**Visit note: driverless delivery vehicle for a research campus**

The customer carries samples and tools between laboratories by hand and wants a driverless delivery vehicle for paved paths, in rain too. We expect to sell 50 a year.

**Load.** 50 kg, normally one 600 × 400 × 320 mm crate, lowered in from above by a hoist. The box opens and shuts by itself, within 20 s each way. A shelf hangs over the loading bay, so nothing may rise above 1.35 m, shut or moving. Opened, the vehicle may fill 1.7 m of width. A closing box must not press a hand with more than 150 N.

**Size.** At most 1.4 m long and 0.85 m wide when shut, and 180 kg empty.

**Driving.** 8 km/h on the level. It must climb and hold 10 degrees on dry paving and 6 on wet. Two hours between charges. It must turn within a radius of 1.8 m, measured at the middle of the vehicle. It needs 80 mm under the body at full suspension travel. With one wheel on a 30 mm step, every wheel must still touch. Allow for a kerb blow of 2 kN on one wheel.

**People.** Touching anything at front or rear must stop the drive. Someone walking behind needs an emergency stop. Staff must be able to push a dead vehicle away.

**Customer's own sensors.** One lidar, 102 mm across, with a free view forward. Two satellite antennas, 152 mm across, on 5/8-11 threads, at least 500 mm apart. People will lean on these antennas: allow 100 N sideways.

**Money and shop.** Aim for a build cost under 18,000 euros, and no more than 5,000 euros of one-off tooling. We are a sheet-metal and welding shop with a few machine tools. Our press brake cannot fold a flange shorter than 8 mm in 2 mm sheet, and our deburring tumbler does not take large panels.

The designer's answer:

## What the campus asks of the wheels

I budget 140 kg, but the pieces add up to about 159 kg, so I size for 209 kg laden.

- **Slope:** 209 × 9.81 × sin 10° = 356 N, or 66 N m at a 185 mm tyre radius. With rolling drag it is about 72 N m.
- **Speed:** 8 km/h on 370 mm tyres is 115 rpm.
- **Kerb:** 2 kN at 280 mm from the centre line twists an axle with 560 N m.

## Four choices that fix the layout

| Question | Chosen | Rejected, and why |
|---|---|---|
| Opening the box | Two covers, hinged low and outboard | One side-hinged lid of the same outline sweeps up to 1410 mm, over the 1350 limit |
| Turning | Steered front wheels | Skid steering: 0.7 × 2050 N × 330 mm = 474 N m of scrub, or 157 N m of wheel torque a side |
| Driving | One motor and a differential | Two wheel motors need two controllers and two brakes |
| Bodywork | Folded aluminium | Moulds for the shell and covers do not fit into 5,000 euros |

Battery and power electronics fill a welded tunnel across the middle, 240 mm long over its posts. Each axle's pivot stands 28 mm beyond a post, and the axle 182 mm beyond the pivot. That gives the 660 mm wheelbase: 2 × (120 + 28 + 182).

## Covers that clear the shelf

Each cover turns 90° about a shaft 662 mm above the floor. Its inner roof corner is 545 mm from the shaft, so it peaks at 1207 mm. Open, the pair spans 1502 mm.

A self-locking screw actuator pushes a 60 mm crank. I estimate that the cover's weight asks at most 250 N of the rod; the driver allows 600 N. The stroke is 84 mm at 6 mm/s, or 14 s. The board reverses a cover at 300 N above the expected force, and a switching strip lies under each hem. Four spring-shot bolts hold the shut covers, so a tug does not load the actuators.

## Keeping four tyres down

Each solid axle rolls on a central pin in a swing block, and the block pivots in the frame. Travel is 6° of heave, or 19 mm, and 4° of roll each way.

A 30 mm step tilts an axle by 3.1°, which both axles share. Buffers and springs then take roughly 140 N off a wheel that carries 390 N empty, so it still touches.

The kerb's 560 N m gives 133 MPa in the 35 mm pin journal (560,000 / 4209 mm³). S355 carries that. The front beam is weaker: at the pin's 32 mm holes its bare S235 walls would see over 300 MPa. How much the welded pin takes over has to be worked out before release, or the beam needs doubler plates.

## Drive and brake

A 1 kW motor gives 3.8 N m at 2500 rpm. Gears of 17:83 and 17:75 make 21.5:1, hence about 75 N m at the axle after losses, against 72. At 115 rpm the motor turns 2480 rpm. The gear case leans only 20° from upright, with the motor above the axle, which leaves 113 mm below it.

At the 190 N m peak each half shaft carries 95 N m. Its 13 mm flats see roughly 160 MPa, so it is 42CrMo4.

A spring-applied 5 N m brake on the motor gives 108 N m at the axle. A keyed knob releases it for pushing; while it is released the contactor cannot close.

## Steering

The servo and its 20:1 worm give 9 N m at a pinion of 16.5 mm radius, or 545 N on the rack. On the arms' 85 mm that makes 46 N m straight ahead. Dragging the front tyres over their 48 mm offset asks about 1025 N × 0.7 × 48 mm = 34 N m. The twist of their contact patches comes on top, and is to be tested. At lock the inner arm's lever shrinks; the servo's doubled peak covers that.

The wheels reach a good 26° inside and 21° outside. Each front hub has two 6004 bearings either side of the tyre's middle plane, so the kerb blow puts 1.27 kN on the outer one.

## Antennas beside moving covers

A crossbar ahead of the box holds the antennas 596 mm apart, 11 mm in front of the covers' ends. A 100 N lean, 135 mm up, gives about 72 MPa in its 3 mm sheet at the row of nut holes, ignoring the lip. The lidar stands alone on the sloping hood.

## What the shop makes

| Pieces | Material | Process |
|---|---|---|
| Frame, front beam | S235 tube, 3 mm wall | Sawn, welded, coated |
| Chassis plates, tunnel | S235, 2 mm | Laser, folded |
| Shell, bay, box, covers | 5052, 1.5 to 6 mm | Laser, folded, partly welded |
| Roll pins, axle tubes, knuckles | S355 | Turned, welded |
| Rack, kingpins, cover shafts, rear hubs | C45 | Turned or milled, plated |
| Gears, layshaft | 16MnCr5 | Hobbed, case-hardened |
| Gear case, swing blocks, front hubs | 6061 | Milled or turned |
| Rack bushes | Phosphor bronze | Turned |
| Lidar pedestal, fan cowls | PA12 | Powder printed |

Laser programs replace press tools at 50 sets a year. At its narrowest the shell's lip is 8 mm high, because the brake folds nothing shorter. The crossbar's lip tapers to 9 mm in 3 mm sheet, which takes a wider die; its ends must be deepened if that die cannot fold them. Large panels have their edges brushed by hand, since they do not fit the tumbler. Bores that must line up are reamed after welding.

Wheels, dampers, motors, brake, differential, actuators, latches, battery and sensors are bought.

## Leads that cross moving joints

The 50 A main path and the motor phases are single 10 mm² cores. Cables leave the tunnel through split rubber entries that seal each one, with slack at both axles. Plugs are keyed, and leads of one kind each get a key of their own: with the two bumper edges swapped, the vehicle could drive on into the person it touched. Both edges are bought alike, so each lead gets its plug only when its bumper is in place, and the final test must show that a pressed edge blocks the drive toward it. Two rear stop buttons cut the contactor and the brake's supply; pressure-sensitive edges on both bumpers do so too. A plugged-in charger blocks the controller.

## Building it and getting back in

1. Weld the frame, ream its pivots and coat it.
2. Build both axles on the bench, hang them and fit the dampers.
3. Slide in the battery and the electronics shelf, and close the frame.
4. Add bumpers, wheels, shell, equipment bay and box base.
5. Add crossbar, cargo floor and box sides, then lower the covers onto their shafts.
6. Calibrate, and test every stop.

The battery comes out to the left and the shelf to the right. Two hatches under the cargo floor open the bay.

## Check against the visit note

| Target | Verdict |
|---|---|
| 50 kg, crate from above | Crate fits: 680 mm between latches, 618 between sides, 364 headroom; load to be tested |
| Height 1.35 m, open width 1.7 m | Met: 1207 and 1502 mm |
| 20 s each way | Met on rated speed: 14 s, which leaves 6 s for the warning tone before shutting |
| Hand force 150 N | To be tested; estimate 100 N at the hem |
| 1.4 × 0.85 m | Met: 1250 × 748 mm, and under 800 mm wide with the wheels at full lock |
| 180 kg | Met by the piece weights, about 159 kg; to be weighed |
| 8 km/h | Met on motor speed |
| Rain | To be tested; tunnel, bay and box have gaskets, seals or drains |
| 10° dry, 6° wet | Holding torque met: 108 N m against 66. Climbing not shown: 75 N m rated against 72, both on estimated losses, with 190 at peak; a long laden climb must show the motor's heat, or it needs a stronger motor; grip to be tested |
| Two hours | To be tested; 960 Wh allows 480 W on average |
| Turn 1.8 m | Met: 1.5 to 1.6 m |
| 80 mm clearance | Not shown: about 93 mm at the belly plate's edge with bump and roll together, less tyre squash, which is to be measured laden; if it passes 13 mm, the bump travel must shrink |
| 30 mm step, 2 kN kerb | Step calculated above, front beam still open for the kerb; to be tested |
| Stop on contact | Missed in part: both edges are 680 mm long, since 560 mm at the rear would leave out the outer 60 mm a side, but they feel only what is 173 to 217 mm above the floor; stopping distance to be tested. More edges must feel what comes in above and below; their heights have to be worked out, so that 80 mm stay free underneath at full suspension travel and the sensors keep their view |
| Rear emergency stop | Met: two buttons |
| Pushed when dead | To be tested: the brake releases by hand, but the worm may hold the steering where it stopped. So the worm's free end leaves its case and carries an 8 mm hexagon, which staff turn with a long jointed key from behind the right front tyre, up to seven turns from lock to straight ahead. The key must come with the vehicle, and is not in the model yet |
| Lidar, antennas 500 mm apart, 100 N | Spacing met: 596 mm; lidar view and lean to be tested, also whether a lean closes the 11 mm gap to the covers |
| 18,000 and 5,000 euros | Not costed; both sums are due before release, with scanner and jigs; folded sheet, one drive motor and bought units serve it |

These weak spots stay open:

- Only the rear tyres brake. Facing down 10° they need a friction of about 0.46, so the controller keeps to 3 km/h downhill. Unless tests on 10° dry and 6° wet show enough grip, the front wheels need brakes too.
- From 8 km/h the brake alone needs at least 0.9 m (583 N on 209 kg), and more if the rear tyres slip. That is far more than a bumper edge gives, so the lidar must slow the vehicle first. A scanner that is safety-rated for outdoor use, low at the front, must do that instead, with a field longer than the stop tested laden on wet paving; it eats into the 18,000 euros. In reverse even 3 km/h would take 0.12 m on the level, and 0.32 m down 10°, where the slope takes 356 of the 583 N. So the controller backs at no more than 0.5 km/h. If the brake bites within 0.1 s, that takes 22 mm down 2°, and the rear edge has 28 mm of rubber before its bar; whether it gives enough is to be tested. Down 10° the same stop takes 66 mm, so the vehicle backs down more than 2° only by radio, with staff watching the path behind it.
- With bump, roll and lock together the tyres pass the shell by an estimated 6 mm. I have to confirm this on the first vehicle; if they rub, the shell must sit higher.

The model that follows does not have these changes yet:

- Scanner, further contact edges and the key for the steering: no release without them.

design.py (build123d, millimetres) builds the pieces and their assembly, and ends with product, the parts list, where each made piece names the folder of its shop programs. Part 1 of 6:

FILE: design.py
"""Autonomous delivery vehicle: Ackermann chassis on two solid axles, equipment bay, and a cargo box with two powered covers.

The vehicle drives toward -y, its left is +x, and the origin lies on the floor midway between the axles.
"""
import math
from functools import cache

from build123d import *


UP, DOWN, LEFT, RIGHT, FORE, AFT = (0, 0, 1), (0, 0, -1), (1, 0, 0), (-1, 0, 0), (0, -1, 0), (0, 1, 0)
SIDES = (1, -1)  # left, right
ENDS = (-1, 1)  # front, rear
BASE = (Align.CENTER, Align.CENTER, Align.MIN)


def at(x, y, z, way=UP, across=None):
    """A place whose z points along way: a screw's head, or a hole's mouth."""
    return Location(Plane((x, y, z), x_dir=across, z_dir=way))


def polar(radius, angle):
    return radius * math.cos(math.radians(angle)), radius * math.sin(math.radians(angle))


# Fasteners: pitch, clearance hole, heads (diameter, height, key) and nuts (across flats, height, height with the nylon ring)
PITCH = {3: 0.5, 4: 0.7, 5: 0.8, 6: 1, 8: 1.25, 10: 1.5, 12: 1.75, 16: 2}
CORE = {3: 2.5, 4: 3.3, 5: 4.2, 6: 5, 8: 6.8, 10: 8.5, 12: 10.2}
CLEAR = {3: 3.4, 4: 4.5, 5: 5.5, 6: 6.6, 8: 9, 10: 11}
CAP_HEAD = {3: (5.5, 3, 2.5), 4: (7, 4, 3), 5: (8.5, 5, 4), 6: (10, 6, 5), 8: (13, 8, 6)}
BUTTON_HEAD = {4: (7.6, 2.2, 2.5), 5: (9.5, 2.75, 3), 6: (10.5, 3.3, 4), 8: (14, 4.4, 5)}
SUNK_HEAD = {6: (13.4, 3.7, 4)}
HEXAGON_HEAD = {6: (10, 4)}
LOCK_NUT = {6: (10, 5.2, 7), 8: (13, 6.8, 9.2), 10: (16, 8.4, 11.4), 16: (24, 14.8, 19.6)}
SHOULDER_SCREW = {8: (6, 11, 13, 5.5, 4), 16: (12, 18, 24, 11, 8)}  # ISO 7379, by its shoulder: thread, its length, head, its height, key
CLINCH_HOLE, CLINCH_BODY = {3: 4.2, 4: 5.4, 5: 6.4, 6: 8.7}, {4: (7.9, 2), 5: (8.7, 2), 6: (11, 4)}  # self-clinching nuts and standoffs
RIVET_HOLE, RIVET_L, RIVET_THREAD, RIVET_TOOL = 9, 11.2, 6.5, 16  # blind rivet nuts M6 as set, and room for the tool's nose
DRILL_POINT = 140
POST_TAP, PIVOT_TAP, CASE_TAP, MOTOR_TAP, AXLE_TAP = (26, 21), (41, 36), (17, 13), (15.2, 13.6), (15.9, 14)  # blind holes: drilled and tapped depth
LEAD_IN = 0.5
BRUSHED_R = 0.3  # the cut edges of all sheet metal are brushed to this radius in the flat, before folding, welding and coating; they are drawn square

# Running gear
WHEELBASE = 660
TRACK = 560
TYRE_D, TYRE_W, TREAD_BLOCKS = 370, 100, 44  # 100/70-9
RIM_SEAT_D, RIM_LIP_D, RIM_W, RIM_DISC, SPOKES = 228.6, 262, 88, 10, 5  # 9 x 3.00
AXLE_Z = TYRE_D / 2
HUB_FACE = 300  # from the centre line to the face that the wheel bolts to
HUB_D, HUB_FLANGE, HUB_BARREL, HUB_L = 76, 14, 49, 40
WHEEL_PCD = 58
CAP_D, CAP_H, CAP_CENTRE = 84, 30, 24
CAP_THREAD, CAP_PITCH, CAP_THREAD_L, CAP_RELIEF = 78, 1, 5, (78.4, 7)  # M78 x 1 on a boss of the rim
CAP_RING, CAP_FLATS = (73, 2.5), 65  # an O-ring, squeezed by a fifth, keeps the cap tight, and a spanner takes it off
B6002, B6004, B6005 = (15, 32, 9), (20, 42, 12), (25, 47, 12)  # bore, outside, width
LAY_BORE, DIFFERENTIAL_BORE, HUB_BORE = (bearing[1] - 0.02 for bearing in (B6002, B6005, B6004))  # seats of the outer rings in aluminium: N7
NUT_SEAT = -6  # the axle nut's washer, from the hub's face
SPINDLE_END = 20
AXLES = [Pos(0, e * WHEELBASE / 2, AXLE_Z) * Rot(0, 0, 90 + 90 * e) for e in ENDS]  # +y points to the vehicle's middle
FRONT, REAR = AXLES
HUBS = [at(s * HUB_FACE, e * WHEELBASE / 2, AXLE_Z, (s, 0, 0), UP) for e in ENDS for s in SIDES]
WHEEL_BOLTS = [Pos(*polar(WHEEL_PCD / 2, a), RIM_DISC) for a in range(45, 360, 90)]

# Frame of square tube
TUBE, TUBE_WALL = 30, 3
FRAME_BOTTOM, FRAME_TOP = 120, 480
RAIL_X, POST_Y, END_Y, HANGER_X = 195, 105, 413, 84  # tube centres
FRAME_SIDE, FRAME_END, UNDER_RAIL = RAIL_X + TUBE / 2, END_Y + TUBE / 2, FRAME_TOP - TUBE
HANGER_BOTTOM = 140
RAIL_HOLES = (-300, -100, 100, 300)
POST_HOLES = (165, 355)  # below the shell's lip
HANGER_HOLES = (160, 230, 420)
CROSS_HOLE_X, SILL_HOLE_Y = 140, 50
PANEL = 2  # steel sheet of the chassis
END_PLATE_HALF = 170
END_PLATE_BOTTOM, END_PLATE_RETURN = 130, 12
# Battery tray and electrical box are welded to each other as one tunnel, which lies on the sills with play to posts and rails. A flange is slid over each end, and welded to it
# all round and to the posts. The side plates squeeze their gaskets onto these flanges, on a land of 20 and more, until they stand on their spacers.
TUNNEL_PLAY, TUNNEL_FLANGE_PLAY = 1.5, 0.5  # a side; for welding, each flange is pushed against the tunnel's front wall
TUNNEL_HALF, TUNNEL_END = POST_Y - TUBE / 2 - TUNNEL_PLAY, FRAME_SIDE + PANEL
TUNNEL_FLOOR, TUNNEL_SEAM, TUNNEL_TOP = FRAME_BOTTOM + TUBE, 294, UNDER_RAIL - 2 * TUNNEL_PLAY
FOAM, FOAM_SQUEEZED, SIDE_FOAM, PLATE_SPACER = 3, 2, 6, (6.4, 12, 6)
SIDE_PLATE_X, SIDE_PLATE_REAR, SIDE_PLATE_TOP = FRAME_SIDE + PLATE_SPACER[2], 180, 468
SIDE_PLATE_HOLES = [(e * POST_Y, z) for e in ENDS for z in POST_HOLES]
# The fuses lie behind the left plate. All else is unplugged and drawn out to the right on its shelf, under the shell's lip.
SHELF_TOP, SHELF_T, SHELF_FROM, SHELF_TO, SHELF_FLANGE, SHELF_SCREW_Y = 303, 3, -205, 176, 28, 60
RUNNER_T, RUNNER_H, RUNNER_HOOK, SHELF_BAR_H = 5, 18, 12, 16
RUNNER_FROM, RUNNER_TOP, RUNNER_Y = SHELF_FROM + SHELF_T, SHELF_TOP - SHELF_T, TUNNEL_HALF - PANEL - RUNNER_T
SHELF_BAR_Z = RUNNER_TOP - 14
SERVICE_X, SERVICE_Z, FREEWHEEL_Z = 38, 340, 385  # isolator, charging socket and the brake's release
PORT_Z, PORT_D = 408, 40

# Bumpers, each as if it faced forward
BUMPERS = [Rot(0, 0, 90 + 90 * e) for e in ENDS]
BUMPER_Y, BUMPER_Z = (-614, -540), 195  # its back, its middle
EDGE_L, EDGE_DEPTH, EDGE_H, EDGE_STEP = 680, 48, 44, 6
BAR_L, BAR_DEPTH, BAR_H, BUMPER_WALL = EDGE_L - 20, 20, 30, 2
ARM_TUBE, FOOT_W, FOOT_H, FOOT_T = 25, 40, 94, 6
FOOT_Y = -FRAME_END - PANEL - FOOT_T
ARM_L = [FOOT_Y - y for y in BUMPER_Y]
EDGE_PORT_X, EDGE_PORT_Z = (50, 114), BUMPER_Z - 17  # where the safety edge's lead passes the end plate

# Suspension, from the axle's centre
PIVOT_REACH = 182
HEAVE, ROLL = 6, 4  # degrees each way
BLOCK_HALF, BLOCK_FROM, BLOCK_TO, BLOCK_H, BLOCK_CORNER = 67.9, -56, 20, 52, 14  # about the pivot
PIVOT_LUG_X, PIVOT_LUG_T, PIVOT_LUG_R = 70, 12, 20
PIVOT_BUSH, ROLL_BUSH, COVER_BUSH = (16, 18, 12, 24, 1), (35, 39, 26, 47, 2), (20, 23, 16.5, 30, 1.5)  # bore, seat, length, flange, its thickness
SHOULDER_D, SHOULDER_L, SHOULDER_SEAT = PIVOT_BUSH[0], 30, 53
SHIM = 1  # rings of DIN 988, packed at assembly to take up what the welded lugs and forks stray
ROLL_PIN_D, ROLL_SPIGOT = 40, 32  # a kerb's blow of 2 kN on one wheel gives 133 MPa in the journal, and 27 MPa on a pivot's bush
ROLL_SHOULDER, ROLL_JOURNAL_END = PIVOT_REACH + BLOCK_FROM - ROLL_BUSH[4] - 0.1, PIVOT_REACH + BLOCK_TO + ROLL_BUSH[4] + 0.1
ROLL_WASHER = 17, 45, 6
# A plate on each axle presses on two buffers in its swing block, which keep the loaded body upright: 22 N m a degree. At ROLL its edge meets the block.
ROLL_PLATE_Z, ROLL_PLATE_T, ROLL_PLATE_L, ROLL_PLATE_FROM, YOKE_Y = 30, 8, 76, (103, 94), 108
ROLL_PLATE_HALF = (ROLL_PLATE_Z * polar(1, ROLL)[0] - BLOCK_H / 2) / polar(1, ROLL)[1]
BUFFER, BUFFER_X, BUFFER_Y, BUFFER_PRELOAD, BUFFER_ROOM, BUFFER_SEAT = (10.5, 25, 16), 44, -30, 0.5, 29, 3  # ISO 10069
BUFFER_Z = ROLL_PLATE_Z + BUFFER_PRELOAD - BUFFER[2]
BUFFERS = [(s * BUFFER_X, BUFFER_Y) for s in SIDES]
DAMPER_X, DAMPER_LOW, DAMPER_HIGH = 150, (-38, 48), (-70, 240)
DAMPER_L = math.dist(DAMPER_LOW, DAMPER_HIGH)
EYE_W, EYE_BALL, LUG_T, LUG_R = 20, 18, 5, 13
SPRING_D, SPRING_WIRE, SPRING_COILS, SPRING_FITTED, SPRING_FREE = 45.5, 5, 8, 120, 144  # 12 N/mm
SPRING_SEAT, DAMPER_TOP = 44, 112  # under load the damper's top meets a bump spring of 25 N/mm: 740 N a damper are left, of which a hard stop takes 210


def damper_travel(angle):
    """How much longer a damper is when its axle has dropped by that angle."""
    y, z = DAMPER_LOW[0] - PIVOT_REACH, DAMPER_LOW[1]
    c, s = polar(1, angle)
    return math.dist((PIVOT_REACH + y * c - z * s, y * s + z * c), DAMPER_HIGH) - DAMPER_L


DAMPER_IN, DAMPER_OUT = -damper_travel(-HEAVE), damper_travel(HEAVE)
DAMPER_LEAN = math.degrees(math.atan2(DAMPER_LOW[0] - DAMPER_HIGH[0], DAMPER_HIGH[1] - DAMPER_LOW[1]))
DAMPERS = [axle * Pos(s * DAMPER_X, *DAMPER_LOW) * Rot(DAMPER_LEAN, 0, 0) for axle in AXLES for s in SIDES]
DAMPER_EYES = [axle * at(s * DAMPER_X, *eye, (s, 0, 0), UP) for eye in (DAMPER_LOW, DAMPER_HIGH) for axle in AXLES for s in SIDES]
PIVOTS = [axle * at(0, PIVOT_REACH, 0, (s, 0, 0), UP) for axle in AXLES for s in SIDES]

# Front axle and steering, from the axle's centre
BEAM_DEPTH, BEAM_H, BEAM_HALF, BEAM_Z = 30, 50, 198, 3.9
KINGPIN_X, KINGPIN_D, KINGPIN_FLATS, KINGPIN_NECK_HOLE = 232, 15, 17, 10.2
KNUCKLE_D, KNUCKLE_HALF, KNUCKLE_FLAT = 50, 18, 19.9
KING_BUSH, THRUST, THRUST_RACE = (15, 17, 15), (15, 28, 9), 6
FORK_T, FORK_L, FORK_R = 8, 64, 17
FORK_TOP, FORK_BOTTOM = BEAM_Z + BEAM_H / 2 + FORK_T, BEAM_Z - BEAM_H / 2 - FORK_T
STEER_ARM_T, STEER_ARM_IN, STEER_ARM_BACK = 8, 34, 85
STEER_STOP, HEEL_REACH, HEEL_R = 28, 60, 6  # at this angle a heel on the inner wheel's arm meets the beam, so far from the kingpin
KINGPIN_HEAD = FORK_TOP + 1  # the nut draws the shoulder onto the lower fork; the head stays clear of the upper one
PLATFORM_T, PLATFORM_HALF, PLATFORM_BACK = 6, 34, 100
HOUSING_Z, HOUSING_H, HOUSING_HALF, HOUSING_FROM, HOUSING_TO = ROLL_PIN_D / 2 + PLATFORM_T, 34, PLATFORM_HALF, 22, 99
RACK_D, RACK_EYE_X, RACK_FLATS, RACK_Y, RACK_TRAVEL = 20, 113, 10, 72, 35
RACK_STOP = RACK_TRAVEL + 1  # the controller's range ends short of the heels
RACK_Z, RACK_PITCH_LINE, RACK_GAPS = HOUSING_Z + HOUSING_H / 2, 8.5, 21
RACK_SHOULDER, EYE_HOLE = RACK_EYE_X - 13, 8.2
RACK_BUSH, BOOT_SEAT = (28, 13), (30, 7)  # diameter and length in the housing, and of the collar that carries the boot
TOOTH_RELIEF = 17, 3  # diameter and offset of the hollow in each bush, in which the teeth pass untouched and the air goes from boot to boot
BOOT_D, BOOT_FOLDS = 39, 6
STEER_MODULE, STEER_TEETH, STEER_FACE, PINION_ROOM, PINION_FLOOR = 1.5, 22, 20, 40, 3
PINION_Y = RACK_Y - RACK_PITCH_LINE - STEER_MODULE * STEER_TEETH / 2
RACK_PER_DEGREE = math.radians(STEER_MODULE * STEER_TEETH / 2)
STEER_RANGE = RACK_TRAVEL // RACK_PER_DEGREE  # of the pinion: 26 degrees at the inner wheel, 21 at the outer
WORM_RATIO, WORM_CENTRES, WORM_Z, WORM_FLANGE, WORM_SHAFT = 20, 30, 38, 10, 14  # size 030 reducer
# The pinion slides onto the reducer's keyed shaft, and a screw in the shaft's end clamps it to the shoulder, so that fitting it puts no load on the reducer's bearings.
PINION_DROP, PINION_PLAY, PINION_PROUD, PINION_WASHER = 25, 0.02, 0.3, (6.4, 25, 1.5)  # its underside below the reducer's flange, its play on the shaft, and how far it passes the shaft's end
WORM_SHOULDER, WORM_END_TAP = 18, (18, 15)
HAND_D, HAND_FLATS, HAND_L = 10, 8, 12  # the worm's free end leaves the case, and carries a hexagon by which staff steer a dead vehicle
SERVO_SIZE, SERVO_L, SERVO_FACE, SERVO_PCD = 60, 105, 50, 70
ROD_END_W, ROD_END_L, ROD_END_THREAD = 12, 38, 21  # M8
TIE_Z = RACK_Z - RACK_FLATS / 2 - ROD_END_W / 2
TIE_SPAN = math.dist((RACK_EYE_X, RACK_Y), (KINGPIN_X - STEER_ARM_IN, STEER_ARM_BACK))
TIE_D, TIE_L, TIE_SETTING = 14, 38, 3  # each rod end can be set so far in and out; half a turn sets the toe by 0.4 degrees
TIE_SPACER = TIE_Z - ROD_END_W / 2 - STEER_ARM_T / 2
KINGPINS = [FRONT * Pos(s * KINGPIN_X, 0, 0) for s in SIDES]
TIE_INNER = [FRONT * Pos(s * RACK_EYE_X, RACK_Y, TIE_Z) for s in SIDES]
TIE_OUTER = [FRONT * Pos(s * (KINGPIN_X - STEER_ARM_IN), STEER_ARM_BACK, TIE_Z) for s in SIDES]
TIES = [at(*(a.position + b.position) / 2, b.position - a.position, UP) for a, b in zip(TIE_INNER, TIE_OUTER)]
TIE_ENDS = [tie * Rot(turn, 0, 0) for tie in TIES for turn in (180, 0)]  # z points to the inner, then to the outer eye
HOUSING_SCREWS = [(s * 27, y) for s in SIDES for y in (30, 92)]
REDUCER = FRONT * Pos(0, PINION_Y, HOUSING_Z + HOUSING_H)
SERVO = REDUCER * at(SERVO_FACE, WORM_CENTRES, WORM_Z, LEFT, UP)
SERVO_SCREWS = [polar(SERVO_PCD / 2, a) for a in range(45, 360, 90)]

# Rear axle. In the gear case z runs along the axle, and x from it through the layshaft to the motor.
CASE_LEAN = 20
CASE = at(0, WHEELBASE / 2, AXLE_Z, LEFT, (0, *polar(1, 90 + CASE_LEAN)))
FIRST_MODULE, MOTOR_TEETH, LAY_TEETH = 1.25, 17, 83
FINAL_MODULE, PINION_TEETH, RING_TEETH = 1.5, 17, 75
BACKLASH = 0.1
LAY_X = FINAL_MODULE * (PINION_TEETH + RING_TEETH) / 2
MOTOR_X = LAY_X + FIRST_MODULE * (MOTOR_TEETH + LAY_TEETH) / 2
FINAL_RATIO, FIRST_RATIO = RING_TEETH / PINION_TEETH, LAY_TEETH / MOTOR_TEETH
CASE_HALF, CASE_ROOM, CASE_R, ROOM_R = 57, 39, 72, 60
GASKET, JOINT = 0.5, 0.4
CORD, CORD_GAP, CORD_DEPTH = 1.5, 1.15, 2  # O-rings round the pilots of axle tubes and motor
MOTOR_PAD, MOTOR_SPIGOT, MOTOR_SCREW, MOTOR_D, MOTOR_L, MOTOR_FLANGE = 104, 50, 41, 100, 105, 8
CASE_WALL_R = (CASE_R + ROOM_R) / 2
CASE_SCREWS = [*(polar(CASE_WALL_R, a) for a in (120, 180, 240)), *((x, s * CASE_WALL_R) for x in (22, LAY_X) for s in SIDES), *((148, s * 40) for s in SIDES)]
DOWEL, DOWEL_DEPTH = (5, 20), 12
CASE_DOWELS = [(45, CASE_WALL_R), (0, -CASE_WALL_R)]
DOWEL_SLOT = 6, 5.02  # the first dowel places the cover; the second only clocks it, in a slot that points at the first
MOTOR_SCREWS = [(a * MOTOR_SCREW, b * MOTOR_SCREW) for a in SIDES for b in SIDES]
DRAIN = at(*polar(CASE_R, 180 - CASE_LEAN), -20, (*polar(1, 180 - CASE_LEAN), 0))
DIFFERENTIAL_SEAT, LAY_BEARING_SEAT, LAY_RELIEF = CASE_ROOM + B6005[2] + 0.2, CASE_ROOM + B6002[2] + 0.2, (26, CASE_ROOM + B6002[2] + 1.5)
RING_FROM, RING_FACE, RING_BORE, RING_PCD = -31, 22, 68, 82
RING_SCREWS = [polar(RING_PCD / 2, a) for a in range(0, 360, 60)]
LAY_PINION_FROM, LAY_PINION_TO, LAY_GEAR_FROM, LAY_FACE, LAY_SEAT = -33, -7, 23, 14, 18
LAY_KEY, LAY_KEY_Z = (5, 12), LAY_GEAR_FROM + LAY_FACE / 2 + 0.5
BRAKE_D, BRAKE_L, BRAKE_PCD, BRAKE_BORE = 103, 49.8, 90, 19
RELEASE_ANGLE, RELEASE_R = -50, 80  # where the Bowden cable pulls the brake's lever
RELEASE_SWITCH, RELEASE_SWITCH_R = (20, 12, 20), 64  # the lever opens it before the brake lets go
ENCODER_D, ENCODER_L, ENCODER_PILOT, ENCODER_FLANGE, ENCODER_FLANGE_T = 40, 12, 31, 56, 3
ENCODER_SCREWS = [polar(24, a) for a in (60, 180, 300)]
SHIELD_L = 14  # the motor's rear end shield, which carries the brake
BRAKE_SCREWS = [polar(BRAKE_PCD / 2, a) for a in (90, 210, 330)]
MOTOR = CASE * Pos(MOTOR_X, 0, CASE_HALF)
AXLE_TUBE_D, AXLE_TUBE_BORE, AXLE_PILOT, FLANGE_SEAT, AXLE_HEAD = 44, 28, 40, 41, 50
AXLE_FLANGE_D, AXLE_FLANGE_T, AXLE_PCD = 104, 8, 84
AXLE_SCREWS = [polar(AXLE_PCD / 2, a) for a in range(45, 360, 90)]
# The dowels' holes are drilled and reamed through plate and flange at once, with cradle and tubes screwed to a jig that stands for the gear case; the three stay a set
CRADLE_DOWEL, CRADLE_DOWELS = (6, 16), [polar(AXLE_PCD / 2, s * 72) for s in SIDES]  # they pass the torque of drive and brake to the cradle; x points to the vehicle's middle
DOWEL_PULL = 4, (10, 6)  # ISO 8735: the thread in their outer ends, by which they are drawn out again
DOWEL_OVER = 0.01  # they are ground to m6
AXLE_BEARING = -59  # inner face of the bearing in the tube's end, from the hub's face
SEAL = (17, 30, 7)
SHAFT_IN, SHAFT_FLATS, SHAFT_FLATS_L = 8, 13, 22  # the half shaft's inner end
HUB_KEY, HUB_KEY_Z = (6, 28), -24  # DIN 6885 A: width, length
CRADLE_Y, CRADLE_T, CRADLE_H, CRADLE_HALF = 103, 5, 2 * ROLL_PLATE_Z, CASE_HALF + AXLE_FLANGE_T

# Shell, with z from its deck
SHELL_T = 2
SHELL = Pos(0, 0, FRAME_TOP + SHELL_T)
DECK_HALF, DECK_KINK, DECK_FRONT_HALF, DECK_FRONT, TAIL_Y = 283, -345, 260, -440, 470
BELT_HALF, BELT_KINK, BELT_Z = 315, -395, -76
BROW_Y, BROW_Z, FACE_LEAN = -552, -37, 19  # the hood's front edge, and how far the face below leans back
CHIN_HALF, CHIN_Z = 248, -154
LIP_Z, LIP_DEEP_Z, LIP_DEEP, LIP_RAMP = -84, -112, (-225, 115), 8  # the seam along the belt is a crease, and the lip under it a fold of the shell, 8 high for the brake's die
TAIL_Z, TAIL_NOTCH = -130, (85, -62)
BEZEL_T, BEZEL_RIM, BEZEL_CHIN, BEZEL_SEAM, FASCIA_T = 6, 13, 14, 1.5, 3
CHIN_STRIP, CHIN_STRIP_GAP, FASCIA_SLOT = (480, 8, 5), 6, (170, 8)
TAPE_W, TAPE_T = 6, 1.1  # foam tape bonds the acrylic fascia to the aluminium, and lets it grow and shrink
LAMP_L, LAMP_H, LAMP_X, LAMP_DROP, SIDE_LAMP_Y, SIDE_LAMP_Z = 96, 10, 175, 57, -39, -89
LIDAR_Y, LIDAR_Z, LIDAR_D, LIDAR_BASE, LIDAR_WINDOW, LIDAR_CAP = -493, 26, 102, 20, 72, 20
PEDESTAL_HALF, PEDESTAL_FRONT, PEDESTAL_BACK, PEDESTAL_TOP, PEDESTAL_WALL = 57, -549, -441, (-11, 10), 6
TRUNK_X, TRUNK_Y = -70, 0  # where the harness rises into the bay
HOOD_SLOPE = math.degrees(math.atan2(BROW_Z, BROW_Y - DECK_FRONT)) + 180
HOOD = Pos(0, DECK_FRONT, 0) * Rot(HOOD_SLOPE, 0, 0)
FACE = Pos(0, BROW_Y, BROW_Z) * Rot(90 + FACE_LEAN, 0, 0)  # z points forward, y up the face
PEDESTAL_SCREWS = [HOOD * at(s * 40, y, -SHELL_T, DOWN) for s in SIDES for y in (-24, -100)]
LIDAR_SCREWS = [polar(24, a) for a in (90, 210, 330)]
LAMPS = [*(FACE * Pos(s * LAMP_X, -LAMP_DROP, -TAPE_T - FASCIA_T) for s in SIDES),
         *(at(s * (BELT_HALF - SHELL_T), SIDE_LAMP_Y, SIDE_LAMP_Z, (s, 0, 0), AFT) for s in SIDES),
         *(at(s * LAMP_X, TAIL_Y, -60, AFT, LEFT) for s in SIDES)]
SONAR_X, SONAR_Z, SONAR_L = 215, -98, 22  # two ultrasonic sensors look aft from the tail
SONARS = [at(s * SONAR_X, TAIL_Y + SHELL_T, SONAR_Z, AFT, LEFT) for s in SIDES]
DECK_RAIL_W, DECK_RAIL_H, DECK_RAIL_FROM, DECK_RAIL_TO = 30, 17, -325, 410  # slot 10
SLOT_OPEN, SLOT_LIP, SLOT_W, SLOT_FLOOR = 10.5, 3, 16, 4

# Bay, with z from the top of its plinth
PLINTH_T, BAY_T = 3, 2
PLINTH_H = DECK_RAIL_H + PLINTH_T
BAY = SHELL * Pos(0, 0, PLINTH_H)
PLINTH_OUTLINE = [(244, 424), (244, -330), (75, -424)]
PLINTH_FLARE = 14  # the skirt runs so far out and down; its lowest edge stays 3.9 over the deck, which opens 10000 mm2
INTAKE, INTAKE_Y = (120, 6), range(-390, -329, 12)  # the fans draw air under the plinth's skirt and through these slots, and blow it out at the back
PLINTH_BOLTS = [(s * RAIL_X, y) for s in SIDES for y in (-270, 45, 360)]
# Nose and back are welded to the plinth along their whole feet. The sides are bedded in sealant on plinth and tabs, and a gasket lies between them and the box.
BAY_HALF, BAY_H, BAY_MIDDLE, BAY_LENGTH = 220, 98, 45, 736
BAY_FOOT, BAY_LEDGE, BAY_WALL = 19, 26, BAY_H - FOAM_SQUEEZED
BAY_GASKET_LAP, TUB_SPACER = 7, (5.3, 10, FOAM_SQUEEZED)
BAY_FOOT_X, BAY_LEDGE_X, BAY_SCREWS_Y = 232, 205, (-305, -110, 110, 305)
BAY_CORNER_Y, BAY_CORNER_Z = 357, (20, 78)
WALL_UNIT_Y, WALL_UNIT_Z, WALL_UNIT_PITCH = -230, 34, 100
NOSE_HALF, NOSE_Y, NOSE_CORNER, BAY_BACK = 70, -419, -333, 419
BAY_SIDES = [Pos(0, BAY_MIDDLE, 0) * Rot(0, 0, 90 - 90 * s) for s in SIDES]
LID_PORT, LID_SEAL = (55, -345), (436, 6, 5)
FAN, FAN_DEPTH, FAN_PITCH, FAN_X, STOP_X = 60, 25, 50, 60, 160
FANS = [at(s * FAN_X, BAY_BACK - BAY_T, BAY_H / 2, FORE, LEFT) for s in SIDES]
FAN_SCREWS = [(a * FAN_PITCH / 2, b * FAN_PITCH / 2) for a in SIDES for b in SIDES]
COWL_R, COWL_DROP, COWL_DEPTH, COWL_WALL, COWL_FLANGE, COWL_FLANGE_T = 31, 42, 26, 1.5, 36, 2  # a hood over each fan's slots, open below
STOPS = [at(s * STOP_X, BAY_BACK, BAY_H / 2, AFT, LEFT) for s in SIDES]
SOUNDER, SOUNDER_L = at(0, BAY_BACK, BAY_H / 2, AFT, LEFT), 30

# Box, from the middle of its underside
BOX_Y = 63
BOX = BAY * Pos(0, BOX_Y, BAY_H)
BOX_T, BOX_END_T = 2, 3
BOX_HALF, BOX_END, CHINE_Z, TUB_Z, FLOOR_Z = 330, 366, 37, 62, 140
FLOOR_HALF, FLOOR_FLANGE, FLOOR_FLANGE_END, UPSTAND_HALF, UPSTAND_Z = 324, 30, 339, 200, 245
LEDGE_Z, COAMING_X, COAMING_Z = 160, 311, 222  # each side steps in over a ledge, and rises 30 past the cover's hem, 4 behind it
SIDE_LIP_Z = 189  # the hem shuts against a weatherstrip on that coaming
PINCH_STRIP, STRIP_PORT = (15, 25), (320.5, 320)  # a finger under the closing hem is pressed onto this switching strip on the ledge
BEARER, BEARER_L, BEARER_Y = 25, 640, 130
SIDE_SCREWS = [*((y, 124) for y in (-328, -293, -121, 121, 293, 328)), *((y, 49) for y in (-288, -96, 96, 288))]
SIDE_MIDDLE_Z, SIDE_PLUG_Y, SIDE_PLUG_Z, SIDE_PLUG_D = 124, 204, 91, 25
SIDE_VENT_Z, SIDE_VENT_D = 67, 5
BUTTON_X, BUTTON_Z = 214, 124
TUB_PORT_Y = 70
HATCH, HATCH_Y, HATCH_LAP = (320, 200), 220, 16  # under the cargo floor, over the bay's units
HATCH_SCREWS = [*((a * (HATCH[0] + HATCH_LAP) / 2, b * 50) for a in SIDES for b in SIDES), *((x, b * (HATCH[1] + HATCH_LAP) / 2) for b in SIDES for x in (-112, 0, 112))]
SCUPPER_X, SCUPPER, TUB_DRAIN = 205, (20, 7), (229, 335, 8)  # what runs off the cargo floor leaves the tub outside the bay's walls
HATCHES = [Pos(0, e * HATCH_Y, BOX_T) for e in ENDS]
BOX_SIDES = [Rot(0, 0, 90 - 90 * s) for s in SIDES]

# Covers, from their shafts
HINGE_X, HINGE_Z, COVER_SWING = 285, 62, 90
COVER_T, COVER_END_T, COVER_HALF, SEAM = 1.5, 2, 374, 4
V_SEAL_W, V_SEAL_H, V_SEAL_T = 12, SEAM + 0.3, 0.6  # the weatherstrip, as the shut cover folds it from its free height of 8
COVER_OUT, COVER_HEM, COVER_SHOULDER, COVER_CHAMFER, COVER_TOP, COVER_RETURN = 54, 130, 413, 92, 466, 24
COVER_IN = SEAM / 2 - HINGE_X
COVER_SCALLOP = [(-85, COVER_HEM), (-184, 164), (-266, 166), (COVER_IN, 180)]
COVER_ARM_T, COVER_ARM_HALF, COVER_ARM_FROM, COVER_ARM_TO = 6, 48, -30, 210
COVER_SHAFT_D, BOSS_D, BOSS_L = 20, 34, 12
# Each arm is screwed to a steel hub, which is pinned to the shaft. 300 N on the open cover's edge are 76 N m an end: 730 N a screw, and 143 MPa under the pin.
COVER_HUB_D, COVER_HUB_T, COVER_HUB_BOSS, COVER_HUB_L, COVER_HUB_PCD = 70, 6, 35, 22, 52
COVER_HUB_SCREWS = [polar(COVER_HUB_PCD / 2, a) for a in range(45, 360, 90)]
CRANK_R, CRANK_ANGLE, CRANK_HUB, CRANK_TIP, CRANK_W, CRANK_GAP, CRANK_ROOT = 60, 155, 18, 11, 34, 21, 24
CRANK_BORE, CRANK_PIN = COVER_SHAFT_D + 0.05, (8, 35)
RIB_Y, RIB_LOW, RIB_HIGH = 24, 34, 96  # two ribs bear the shafts on both sides of the cranks
STOP_PIN, STOP_PIN_AT = (12, 60), 28  # the open cover's crank lies on it, so far along the crank from the shaft
STOP_PIN_HOLE = STOP_PIN[0] - 0.03  # reamed under size: the ribs' grip alone holds the pin
COVER_STOP_X, COVER_STOP_Y, COVER_STOP_GAP = -200, BOX_END - BOX_T / 2, 11  # a screw at each end sets the shut cover down on the floor's upstand
COVER_STOP_LEGS, COVER_STOP_T, COVER_STOP_L, COVER_STOP_TIP = (60, 40), 6, 30, 18  # the angle that holds it, and how far its tip reaches past it
# A spring shoots a latch's bolt over that tip. A tug of 400 N at the cover's edge puts 530 N on the bolt, and nothing on the actuator.
LATCH, LATCH_FLANGE, LATCH_X, LATCH_EAR_Z = (60, 26, 24), (46, 2), 34, 294
LATCH_BOLT, LATCH_STROKE, LATCH_PLAY = 10, 12, 1
LATCH_Z = UPSTAND_Z + COVER_STOP_GAP + COVER_STOP_T + LATCH_PLAY + LATCH_BOLT / 2
LATCH_SCREWS = [(a * 22, b * 18) for a in SIDES for b in SIDES]
END_SEAL_T, END_SEAL_LAP = 2, 12
ANCHOR_X, ANCHOR_Z, ANCHOR_T, ANCHOR_R, ANCHOR_RIB = 24, 48, 6, 12, 26
ACTUATOR_SHUT, ACTUATOR_PIN, ACTUATOR_PIN_L = 205, 8, 35  # pin to pin, drawn in; shoulder screws in reamed holes
COVERS = [BOX * side * Pos(HINGE_X, 0, HINGE_Z) for side in BOX_SIDES]


def crank_pin(swing):
    """The crank's pin from the actuator's anchor, across and up, with the cover open by that angle."""
    x, z = polar(CRANK_R, CRANK_ANGLE - swing)
    return HINGE_X + x - ANCHOR_X, HINGE_Z + z - ANCHOR_Z


def stop_pin():
    """Across and up from the shaft: it touches the flank of the open cover's crank."""
    flank = math.degrees(math.atan2(CRANK_HUB, CRANK_R) - math.asin(CRANK_TIP / math.hypot(CRANK_HUB, CRANK_R)))
    spot = Vector(0, -CRANK_HUB) + Vector(polar(STOP_PIN_AT, flank)) + Vector(polar(STOP_PIN[0] / 2, flank - 90))
    return tuple(spot.rotate(Axis.Z, CRANK_ANGLE - COVER_SWING))[:2]


ACTUATOR_L = math.hypot(*crank_pin(0))
COVER_STROKE = math.hypot(*crank_pin(COVER_SWING)) - ACTUATOR_L
ACTUATORS = [BOX * side * Pos(ANCHOR_X, 0, ANCHOR_Z) * Rot(0, math.degrees(math.atan2(*crank_pin(0))), 0) for side in BOX_SIDES]
CRANKS = [cover * at(0, 0, 0, AFT, (polar(1, CRANK_ANGLE)[0], 0, polar(1, CRANK_ANGLE)[1])) for cover in COVERS]
COVER_PINS = [a * at(0, 0, z, AFT) for a in ACTUATORS for z in (0, ACTUATOR_L)]
SHAFT_ENDS = [cover * at(0, 0, 0, (0, e, 0), LEFT) for cover in COVERS for e in ENDS]
SHAFT_BEARINGS = [*(end * Pos(0, 0, BOX_END) for end in SHAFT_ENDS), *(end * at(0, 0, RIB_Y, DOWN) for end in SHAFT_ENDS)]  # where each bush's flange bears
STOP_PINS = [cover * at(stop_pin()[0], -STOP_PIN[1] / 2, stop_pin()[1], AFT) for cover in COVERS]
COVER_HUBS = [end * Pos(0, 0, COVER_HALF) for end in SHAFT_ENDS]
HUB_PINS = [hub * at(0, 0, COVER_HUB_L / 2, LEFT, UP) for hub in COVER_HUBS]
COVER_STOPS, STOP_SCREWS = ([cover * Pos(COVER_STOP_X, e * y, UPSTAND_Z - HINGE_Z + COVER_STOP_GAP) * Rot(0, 0, 180) for cover in COVERS for e in ENDS] for y in (COVER_HALF - COVER_STOP_L / 2, COVER_STOP_Y))
LATCHES = [side * at(LATCH_X, e * (BOX_END - BOX_T), LATCH_Z, (0, -e, 0), LEFT) for side in BOX_SIDES for e in ENDS]  # in the box

# Crossbar and antennas, from the middle of the bar's back on the box
CROSSBAR = BOX * Pos(0, -BOX_END, 113)
CROSSBAR_T, CROSSBAR_HALF, CROSSBAR_BACK, CROSSBAR_FRONT, CROSSBAR_TONGUE = 3, 357, -15, -151, 122
CROSSBAR_LIP, CROSSBAR_TAPER = 28, 200
CROSSBAR_SCREWS_X, CROSSBAR_SCREWS_Z = (-95, 0, 95), -17
BRACKET_SCREWS = [(s * x, y) for x in (116, 40) for s in SIDES for y in (-52, -127)]
BRACKET_T, BRACKET_HALF, BRACKET_BACK, BRACKET_FRONT, BRACKET_DROP = 2, 134, -9, -140, 103
BRACKET_PORTS = [at(s * BRACKET_HALF, -57, -33, (s, 0, 0)) for s in SIDES]
GNSS_X, GNSS_Y, GNSS_D, GNSS_FOOT_D, GNSS_FOOT_H, GNSS_POST_D, GNSS_POST_H = 298, -97, 152, 88, 13, 18, 80
GNSS_THREAD, GNSS_PITCH, GNSS_STUD = 15.875, 2.309, 16  # 5/8-11 UNC
GNSS_PLATE, GNSS_PLATE_T = 94, 2
GNSS_SCREWS = [(a * 38, b * 38) for a in SIDES for b in SIDES]
GNSS_SOCKET, GNSS_TURN, COAX_HOLE = (0, 50, 8), 30, (268, -32)
ROD_X, ROD_Y, ROD_H, ROD_D, SMA_HOLE = 199, -37, 197, 14, 6.5
MASTS = [CROSSBAR * Pos(s * GNSS_X, GNSS_Y, 0) for s in SIDES]
RODS = [CROSSBAR * Pos(s * ROD_X, ROD_Y, 0) for s in SIDES]

# Electrics. A unit: its body (length, width, height), its place, and its plugs (along, across); it has an ear with two screws at each end.
SHELF = Pos(0, 0, SHELF_TOP)
BATTERY, BATTERY_FOOT, BATTERY_PLUG_Z, BATTERY_HANDLE_Z = (350, 165, 128), 4, 96, (40, 52)  # it comes out to the left, where its plug and its handle are
EAR, EAR_T, PLUG_D, PLUG_H = 11, 3, 13, 8
DRIVE_CONTROLLER = (156, 92, 50), Pos(72, 38, 0), (8, 1)
CONVERTER_24 = (74, 70, 32), Pos(-66, -40, 0), (3, 1)
CONVERTER_12 = (74, 70, 32), Pos(-66, 40, 0), (2, 1)
CONTACTOR = (46, 44, 42), Pos(30, -60, 0), (2, 2)
FUSE_BOX = (80, 54, 34), Pos(122, -50, 0), (5, 2)
BUS_BAR = (63, 28, 24), Pos(26, -23, 0), (3, 1)
SHELF_UNITS = [DRIVE_CONTROLLER, CONVERTER_24, CONVERTER_12, CONTACTOR, FUSE_BOX, BUS_BAR]
COMPUTER = (190, 140, 50), Pos(20, -130, 0), (2, 2)
NAVIGATOR = (76, 68, 14), Pos(-90, -270, 0), (3, 1)
BAY_UNITS = [COMPUTER, NAVIGATOR]
WALL_UNIT = (124, 50, 26)
ROUTER, RADIO = ((WALL_UNIT, side * at(BAY_HALF - BAY_T, WALL_UNIT_Y, WALL_UNIT_Z, RIGHT, AFT), (count, 1)) for side, count in zip(BAY_SIDES, (4, 2)))
MOTOR_PLUGS, MOTOR_PLUG_X, SERVO_PLUGS, SERVO_PLUG_X = (30, 46, 62, 78), 64, (48, 70, 92), 40
BOARD_T, BOARD_LIFT, BOARD_INSET = 1.6, 8, 5
BOARD_SPAN, BOARD_POST_INSET = 160, 20  # a longer board has a further post behind each row of plugs
VEHICLE_BOARD = (160, 84), Pos(-157, 0, 0) * Rot(0, 0, -90), {
    "trunk": (35, 34), "supply": (12, 34), "stop": (-4, 34), "brake": (-18, 34), "right lamps": (-32, 34), "release": (-46, 34), "left sonar": (-60, 34),
    "contactor": (42, -34), "drive": (27, -34), "steering": (11, -34), "left lamps": (-4, -34), "front edge": (-18, -34), "charger": (-32, -34), "rear edge": (-46, -34), "right sonar": (-60, -34)}
COVER_BOARD = (170, 96), Pos(40, 260, 0), {
    "right actuator": (-58, 40), "right button": (-42, 40), "left actuator": (-22, 40), "left button": (-6, 40), "right fan": (20, 40), "sounder": (36, 40), "left fan": (52, 40),
    "supply": (-66, -40), "radio": (-48, -40), "stop": (-35, -40), "computer": (-23, -40),
    "latch 4": (-9, -40), "latch 1": (6, -40), "right strip": (19, -40), "latch 3": (32, -40), "latch 2": (47, -40), "left strip": (60, -40)}
LATCH_ENTRY = 20, BOX_T, [(-3.5, 3.5, 4), (-3.5, -3.5, 4), (5, 0, 3)]  # the leads of one end's latches and of one pinch strip pass the cargo floor and the tub
FLOOR_PORTS, TUB_PORTS = ([side * Pos(*spot) for side in BOX_SIDES] for spot in ((310, STRIP_PORT[1], FLOOR_Z), (150, 55, BOX_T)))
TRUNK_BORES = [(4, 7, 6), (-7, 4, 5), (5, -6, 6), (-6, -6, 5)]
ENTRIES = {  # split rubber entries that seal and grip each cable, and whose holes pass the plugs: hole, panel, place, and the bores (across, up, diameter)
    "Motor entry": (PORT_D, PANEL, at(101, TUNNEL_HALF, PORT_Z, AFT, RIGHT), [(11, 6, 8), (0, 6, 8), (-11, 6, 8), (10, -8, 5), (-10, -8, 4), (0, -9, 4), (-5, -14, 4)]),
    "Service entry": (PORT_D, PANEL, at(0, TUNNEL_HALF, PORT_Z, AFT, RIGHT), [(-8, 6, 8), (4, 6, 8), (8, -7, 6), (-2, -12, 3)]),
    "Steering entry": (PORT_D, PANEL, at(110, -TUNNEL_HALF, PORT_Z, FORE, LEFT), [(-4, -6, 7), (-4, 9, 4), (9, 1, 4)]),
    "Lamp entry": (PORT_D, PANEL, at(-100, -TUNNEL_HALF, PORT_Z, FORE, LEFT), [(6, 0, 4), (-6, 0, 4)]),
    "Tail entry": (PORT_D, PANEL, at(-100, TUNNEL_HALF, PORT_Z, AFT, RIGHT), [(-8, -6, 4), (8, -4, 4), (0, 8, 4)]),
    "Trunk entry": (PORT_D, PANEL, Pos(TRUNK_X, TRUNK_Y, TUNNEL_TOP), TRUNK_BORES),
    "Harness grommet": (PORT_D, SHELL_T, SHELL * Pos(TRUNK_X, TRUNK_Y, 0), TRUNK_BORES),
    "Plinth grommet": (PORT_D, PLINTH_T, BAY * Pos(TRUNK_X, TRUNK_Y, 0), TRUNK_BORES),
    "Lidar entry": (20, BAY_T, BAY * at(0, NOSE_Y, 18, FORE), [(0, 0, 6)]),
    "Lid entry": (30, BAY_T, BAY * Pos(*LID_PORT, BAY_H + BAY_T), [(-4, -5, 5), (-5, 4, 5), (4, 5, 4), (5, -4, 4)]),
    "Tub entry": (30, BOX_T, BOX * Pos(0, TUB_PORT_Y, BOX_T), [(5, -4, 5), (-5, -4, 5), (4, 5, 4), (-4, 5, 4)]),
}


def plug_spots(size, grid):
    return [(size[0] * ((i + 0.5) / grid[0] - 0.5), size[1] * ((j + 0.5) / grid[1] - 0.5)) for i in range(grid[0]) for j in range(grid[1])]


def ear_holes(size):
    return [(a * (size[0] + EAR) / 2, b * (size[1] / 2 - 7)) for a in SIDES for b in SIDES]


def board_holes(size):
    corners = [(a * (size[0] / 2 - BOARD_INSET), b * (size[1] / 2 - BOARD_INSET)) for a in SIDES for b in SIDES]
    return corners + [(0, b * (size[1] / 2 - BOARD_POST_INSET)) for b in SIDES if size[0] > BOARD_SPAN]


def unit_screws(units):
    return [place * Pos(x, y, 0) for size, place, _ in units for x, y in ear_holes(size)]


def board_screws(board):
    return [board[1] * Pos(x, y, 0) for x, y in board_holes(board[0])]


# Turned pieces: where each starts along its axis, then its steps as (diameter, where the step ends)
HUB_OUTSIDE = -HUB_L, [(HUB_BARREL, -HUB_FLANGE), (HUB_D, 0)]
FRONT_HUB_BORE = -HUB_L, [(HUB_BORE, -HUB_L + B6004[2]), (36, NUT_SEAT - B6004[2]), (HUB_BORE, 0)]
REAR_HUB_OUTSIDE = AXLE_BEARING + B6004[2], [(30, -HUB_L), *HUB_OUTSIDE[1]]
REAR_HUB_BORE = REAR_HUB_OUTSIDE[0], [(B6004[0] + 0.02, NUT_SEAT), (B6004[1], 0)]
SPACER_OUTSIDE, SPACER_BORE = (0, [(26, HUB_L + NUT_SEAT - 2 * B6004[2])]), (0, [(20.2, HUB_L + NUT_SEAT - 2 * B6004[2])])
CAP_OUTSIDE = 0, [(CAP_D, 10), (CAP_D - 6, 16), (CAP_D - 12, 23), (CAP_D - 22, CAP_H - 2), (CAP_CENTRE, CAP_H)]
CAP_BORE = 0, [(CAP_THREAD, CAP_THREAD_L), CAP_RELIEF, (CAP_RING[0] - 1, 11), (54, CAP_H - 5)]
NUT_END = (16, SPINDLE_END)  # M16
KINGPIN_AT = KINGPIN_X - HUB_FACE

KNUCKLE_STEPS = KINGPIN_AT - KNUCKLE_HALF, [(KNUCKLE_D, KINGPIN_AT + KNUCKLE_HALF), (26, -HUB_L), (B6004[0], NUT_SEAT - 0.5), NUT_END]
KINGPIN_STEPS = FORK_BOTTOM - 14, [(10, FORK_BOTTOM + FORK_T), (KINGPIN_D - 0.04, KINGPIN_HEAD), (22, KINGPIN_HEAD + 5)]
HALF_SHAFT_STEPS = SHAFT_IN - HUB_FACE, [(SEAL[0], CASE_HALF + 8 - HUB_FACE), (25, AXLE_BEARING), (B6004[0], NUT_SEAT - 0.5), NUT_END]
TUBE_START, TUBE_END = CASE_HALF - 5.5 - HUB_FACE, -HUB_L - 1
AXLE_TUBE_STEPS = TUBE_START, [(AXLE_PILOT - 0.04, CASE_HALF - HUB_FACE), (FLANGE_SEAT, CRADLE_HALF - HUB_FACE), (AXLE_TUBE_D, AXLE_BEARING - 10), (AXLE_HEAD, TUBE_END)]
CIRCLIP_AT, CIRCLIP_GROOVE = AXLE_BEARING + B6004[2], (44.5, 1.85)  # DIN 472, 42 x 1.75
AXLE_TUBE_BORES = TUBE_START, [(SEAL[1], TUBE_START + SEAL[2] + 0.5), (AXLE_TUBE_BORE, AXLE_BEARING), (B6004[1], TUBE_END)]
FLANGE_BORE = FLANGE_SEAT + 0.2
ROLL_JOURNAL = [(ROLL_PIN_D, ROLL_SHOULDER), (ROLL_BUSH[0] - 0.05, ROLL_JOURNAL_END), (16, ROLL_JOURNAL_END + 29)]
FRONT_PIN_STEPS, REAR_PIN_STEPS = (-BEAM_DEPTH / 2 - 3, [(ROLL_SPIGOT, BEAM_DEPTH / 2), *ROLL_JOURNAL]), (CRADLE_Y - BEAM_DEPTH / 2 - 2, ROLL_JOURNAL)
LAY_TIP = FINAL_MODULE * (PINION_TEETH + 2)
LAYSHAFT_STEPS = -CASE_ROOM - B6002[2], [(B6002[0], -CASE_ROOM), (19, LAY_PINION_FROM), (LAY_TIP, LAY_PINION_TO), (21, LAY_GEAR_FROM), (LAY_SEAT + 0.04, CASE_ROOM), (B6002[0], CASE_ROOM + B6002[2])]
RACK_STEPS = -RACK_EYE_X - 11, [(RACK_D - 0.05, RACK_EYE_X + 11)]
RACK_BUSH_OUTSIDE, RACK_BUSH_BORE = (-RACK_BUSH[1], [(RACK_BUSH[0] + 0.08, 0), BOOT_SEAT]), (-RACK_BUSH[1], [(RACK_D + 0.06, BOOT_SEAT[1])])  # pressing in closes the bore by 0.02
TIE_STEPS, TIE_BORE = (-TIE_L / 2, [(TIE_D, TIE_L / 2)]), (-TIE_L / 2, [(8, TIE_L / 2)])
COVER_SHAFT_STEPS = -COVER_HALF - COVER_HUB_L, [(COVER_SHAFT_D, COVER_HALF + COVER_HUB_L)]
COVER_HUB_OUTSIDE, COVER_HUB_BORE = (0, [(COVER_HUB_D, COVER_HUB_T), (COVER_HUB_BOSS, COVER_HUB_L)]), (0, [(CRANK_BORE, COVER_HUB_L)])
BOSS_OUTSIDE, BOSS_BORE = (0, [(BOSS_D - 6, BOX_END_T), (BOSS_D, BOX_END_T + BOSS_L)]), (0, [(COVER_BUSH[1], BOX_END_T + BOSS_L)])
GNSS_FOOT_OUTSIDE, GNSS_FOOT_BORE = (0, [(GNSS_FOOT_D, GNSS_FOOT_H - 3), (GNSS_FOOT_D - 14, GNSS_FOOT_H)]), (0, [(CLEAR[8], GNSS_FOOT_H)])
GNSS_POST_STEPS = 0, [(GNSS_POST_D, GNSS_POST_H), (GNSS_THREAD, GNSS_POST_H + GNSS_STUD)]


# ---------------------------------------------------------------- features that many pieces share

def holes(d, places, depth=8):
    """Holes through a wall; a tapped one is drawn at its thread's major diameter."""
    with Locations(*places):
        Cylinder(d / 2, 2 * depth, mode=Mode.SUBTRACT)


def blind_holes(d, places, depth, thread=None):
    """Drilled holes that end in the drill's point; with thread, tapped so deep."""
    r = (CORE[d] if thread else d) / 2
    mouth = [(d / 2, 1), (d / 2, -thread), (r, -thread)] if thread else [(r, 1)]
    with BuildPart() as cutter:
        turned([(0, 1), *mouth, (r, -depth), (0, -depth - r / math.tan(math.radians(DRILL_POINT / 2)))])
    with Locations(*places):
        add(cutter.part, mode=Mode.SUBTRACT)


def lead_ins(d, mouths):
    with Locations(*mouths):
        Cone(d / 2 - LEAD_IN, d / 2 + LEAD_IN, 2 * LEAD_IN, align=(Align.CENTER, Align.CENTER, Align.MAX), mode=Mode.SUBTRACT)


def bored(d, a, b):
    """A seat from one face to the other, with a lead-in at each."""
    a, b = Vector(a), Vector(b)
    holes(d, [at(*(a + b) / 2, b - a)], (b - a).length)
    lead_ins(d, [at(*a, a - b), at(*b, b - a)])


def disc(d, low, high, x=0, y=0, mode=Mode.ADD):
    with Locations((x, y, low)):
        Cylinder(d / 2, high - low, align=BASE, mode=mode)


def block(xs, ys, zs, mode=Mode.ADD):
    with Locations((min(xs), min(ys), min(zs))):
        Box(*(abs(b - a) for a, b in (xs, ys, zs)), align=Align.MIN, mode=mode)


def turned(points, mode=Mode.ADD):
    """Revolves an outline of (radius, z) about z."""
    with BuildSketch(Plane.XZ) as outline:
        Polygon(*points, align=None)
    revolve(outline.sketch, Axis.Z, mode=mode)


def contour(start, steps, inside=False, blind=False):
    """The (radius, z) line of a stepped shaft or bore, with a lead-in at each edge that stands out."""
    way = -1 if inside else 1
    radii = [-way * math.inf, *(d / 2 for d, _ in steps), way * math.inf if blind else -way * math.inf]
    line = []
    for k, (d, end) in enumerate(steps, 1):
        r = d / 2
        first, last = (min(LEAD_IN, way * (r - other) / 2) for other in (radii[k - 1], radii[k + 1]))
        line += [(r - way * first, start), (r, start + first)] if first > 0 else [(r, start)]
        line += [(r, end - last), (r - way * last, end)] if last > 0 else [(r, end)]
        start = end
    return line


def shaft(outside, bore=None):
    """A turned blank from its steps."""
    line = contour(*outside)
    turned([(0, line[0][1]), *line, (0, line[-1][1])])
    if bore:
        hollow = contour(*bore, inside=True, blind=bore[1][-1][1] < line[-1][1])
        turned([(0, hollow[0][1]), *hollow, (0, hollow[-1][1])], Mode.SUBTRACT)


def square_tube(w, h, wall, length):
    """A length of cold-formed tube about the origin, along z."""
    with BuildSketch() as section:
        RectangleRounded(w, h, wall)
        Rectangle(w - 2 * wall, h - 2 * wall, mode=Mode.SUBTRACT)
    extrude(section.sketch, length / 2, both=True)


def lug_outline(foot, eye, radius):
    """A lug that rises from the points of its foot to a round end about eye."""
    with BuildSketch() as outline:
        with BuildLine():
            tips = []
            for (x, y), way in ((foot[-1], -1), (foot[0], 1)):
                aim = math.degrees(math.atan2(y - eye[1], x - eye[0]) - way * math.acos(radius / math.dist((x, y), eye)))
                tips.append(Vector(eye) + Vector(polar(radius, aim)))
            away = (Vector(eye) - (Vector(foot[0]) + Vector(foot[-1])) / 2).normalized()
            Polyline(tips[1], *foot, tips[0])
            ThreePointArc(tips[0], Vector(eye) + away * radius, tips[1])
        make_face()
    return outline.sketch


def gear_outline(module, teeth):
    """Involute teeth at 20 degrees, the first on +x."""
    pitch = module * teeth / 2
    base, tip, root = pitch * math.cos(math.radians(20)), pitch + module, pitch - 1.25 * module
    involute = lambda r: math.tan(math.acos(min(base / r, 1))) - math.acos(min(base / r, 1))
    half = lambda r: math.degrees((math.pi * module / 2 - BACKLASH) / (2 * pitch) + involute(pitch) - involute(r))
    low = max(base, root + 0.3 * module)
    foot = min(half(low) + math.degrees(0.2 * module / root), 0.9 * 180 / teeth)
    edges = []
    for k in range(teeth):
        a, following = k * 360 / teeth, (k + 1) * 360 / teeth
        rise, fall = ([polar(r, a + s * half(r)) for r in (low, (low + tip) / 2, tip)] for s in (-1, 1))
        edges += [Edge.make_line(polar(root, a - foot), rise[0]), Edge.make_three_point_arc(*rise), Edge.make_three_point_arc(rise[2], polar(tip, a), fall[2]),
                  Edge.make_three_point_arc(*fall[::-1]), Edge.make_line(fall[0], polar(root, a + foot)), Edge.make_line(polar(root, a + foot), polar(root, following - foot))]
    return Face(Wire(edges))


KEY_DEPTHS = {5: (3, 2.3), 6: (3.5, 2.8)}  # DIN 6885: in the shaft, in the hub


def key_seat(d, width, length, z):
    """A keyway with round ends in the +x side of a shaft along z."""
    with BuildSketch(Plane.YZ.offset(d / 2 - KEY_DEPTHS[width][0])) as slot:
        with Locations((0, z)):
            SlotOverall(length, width, rotation=90)
    extrude(slot.sketch, d, mode=Mode.SUBTRACT)


def key_way(d, width, low, high):
    block((0, d / 2 + KEY_DEPTHS[width][1]), (-width / 2, width / 2), (low, high), Mode.SUBTRACT)


def key_place(d, width, z):
    return at(d / 2 - KEY_DEPTHS[width][0], 0, z, LEFT, UP)
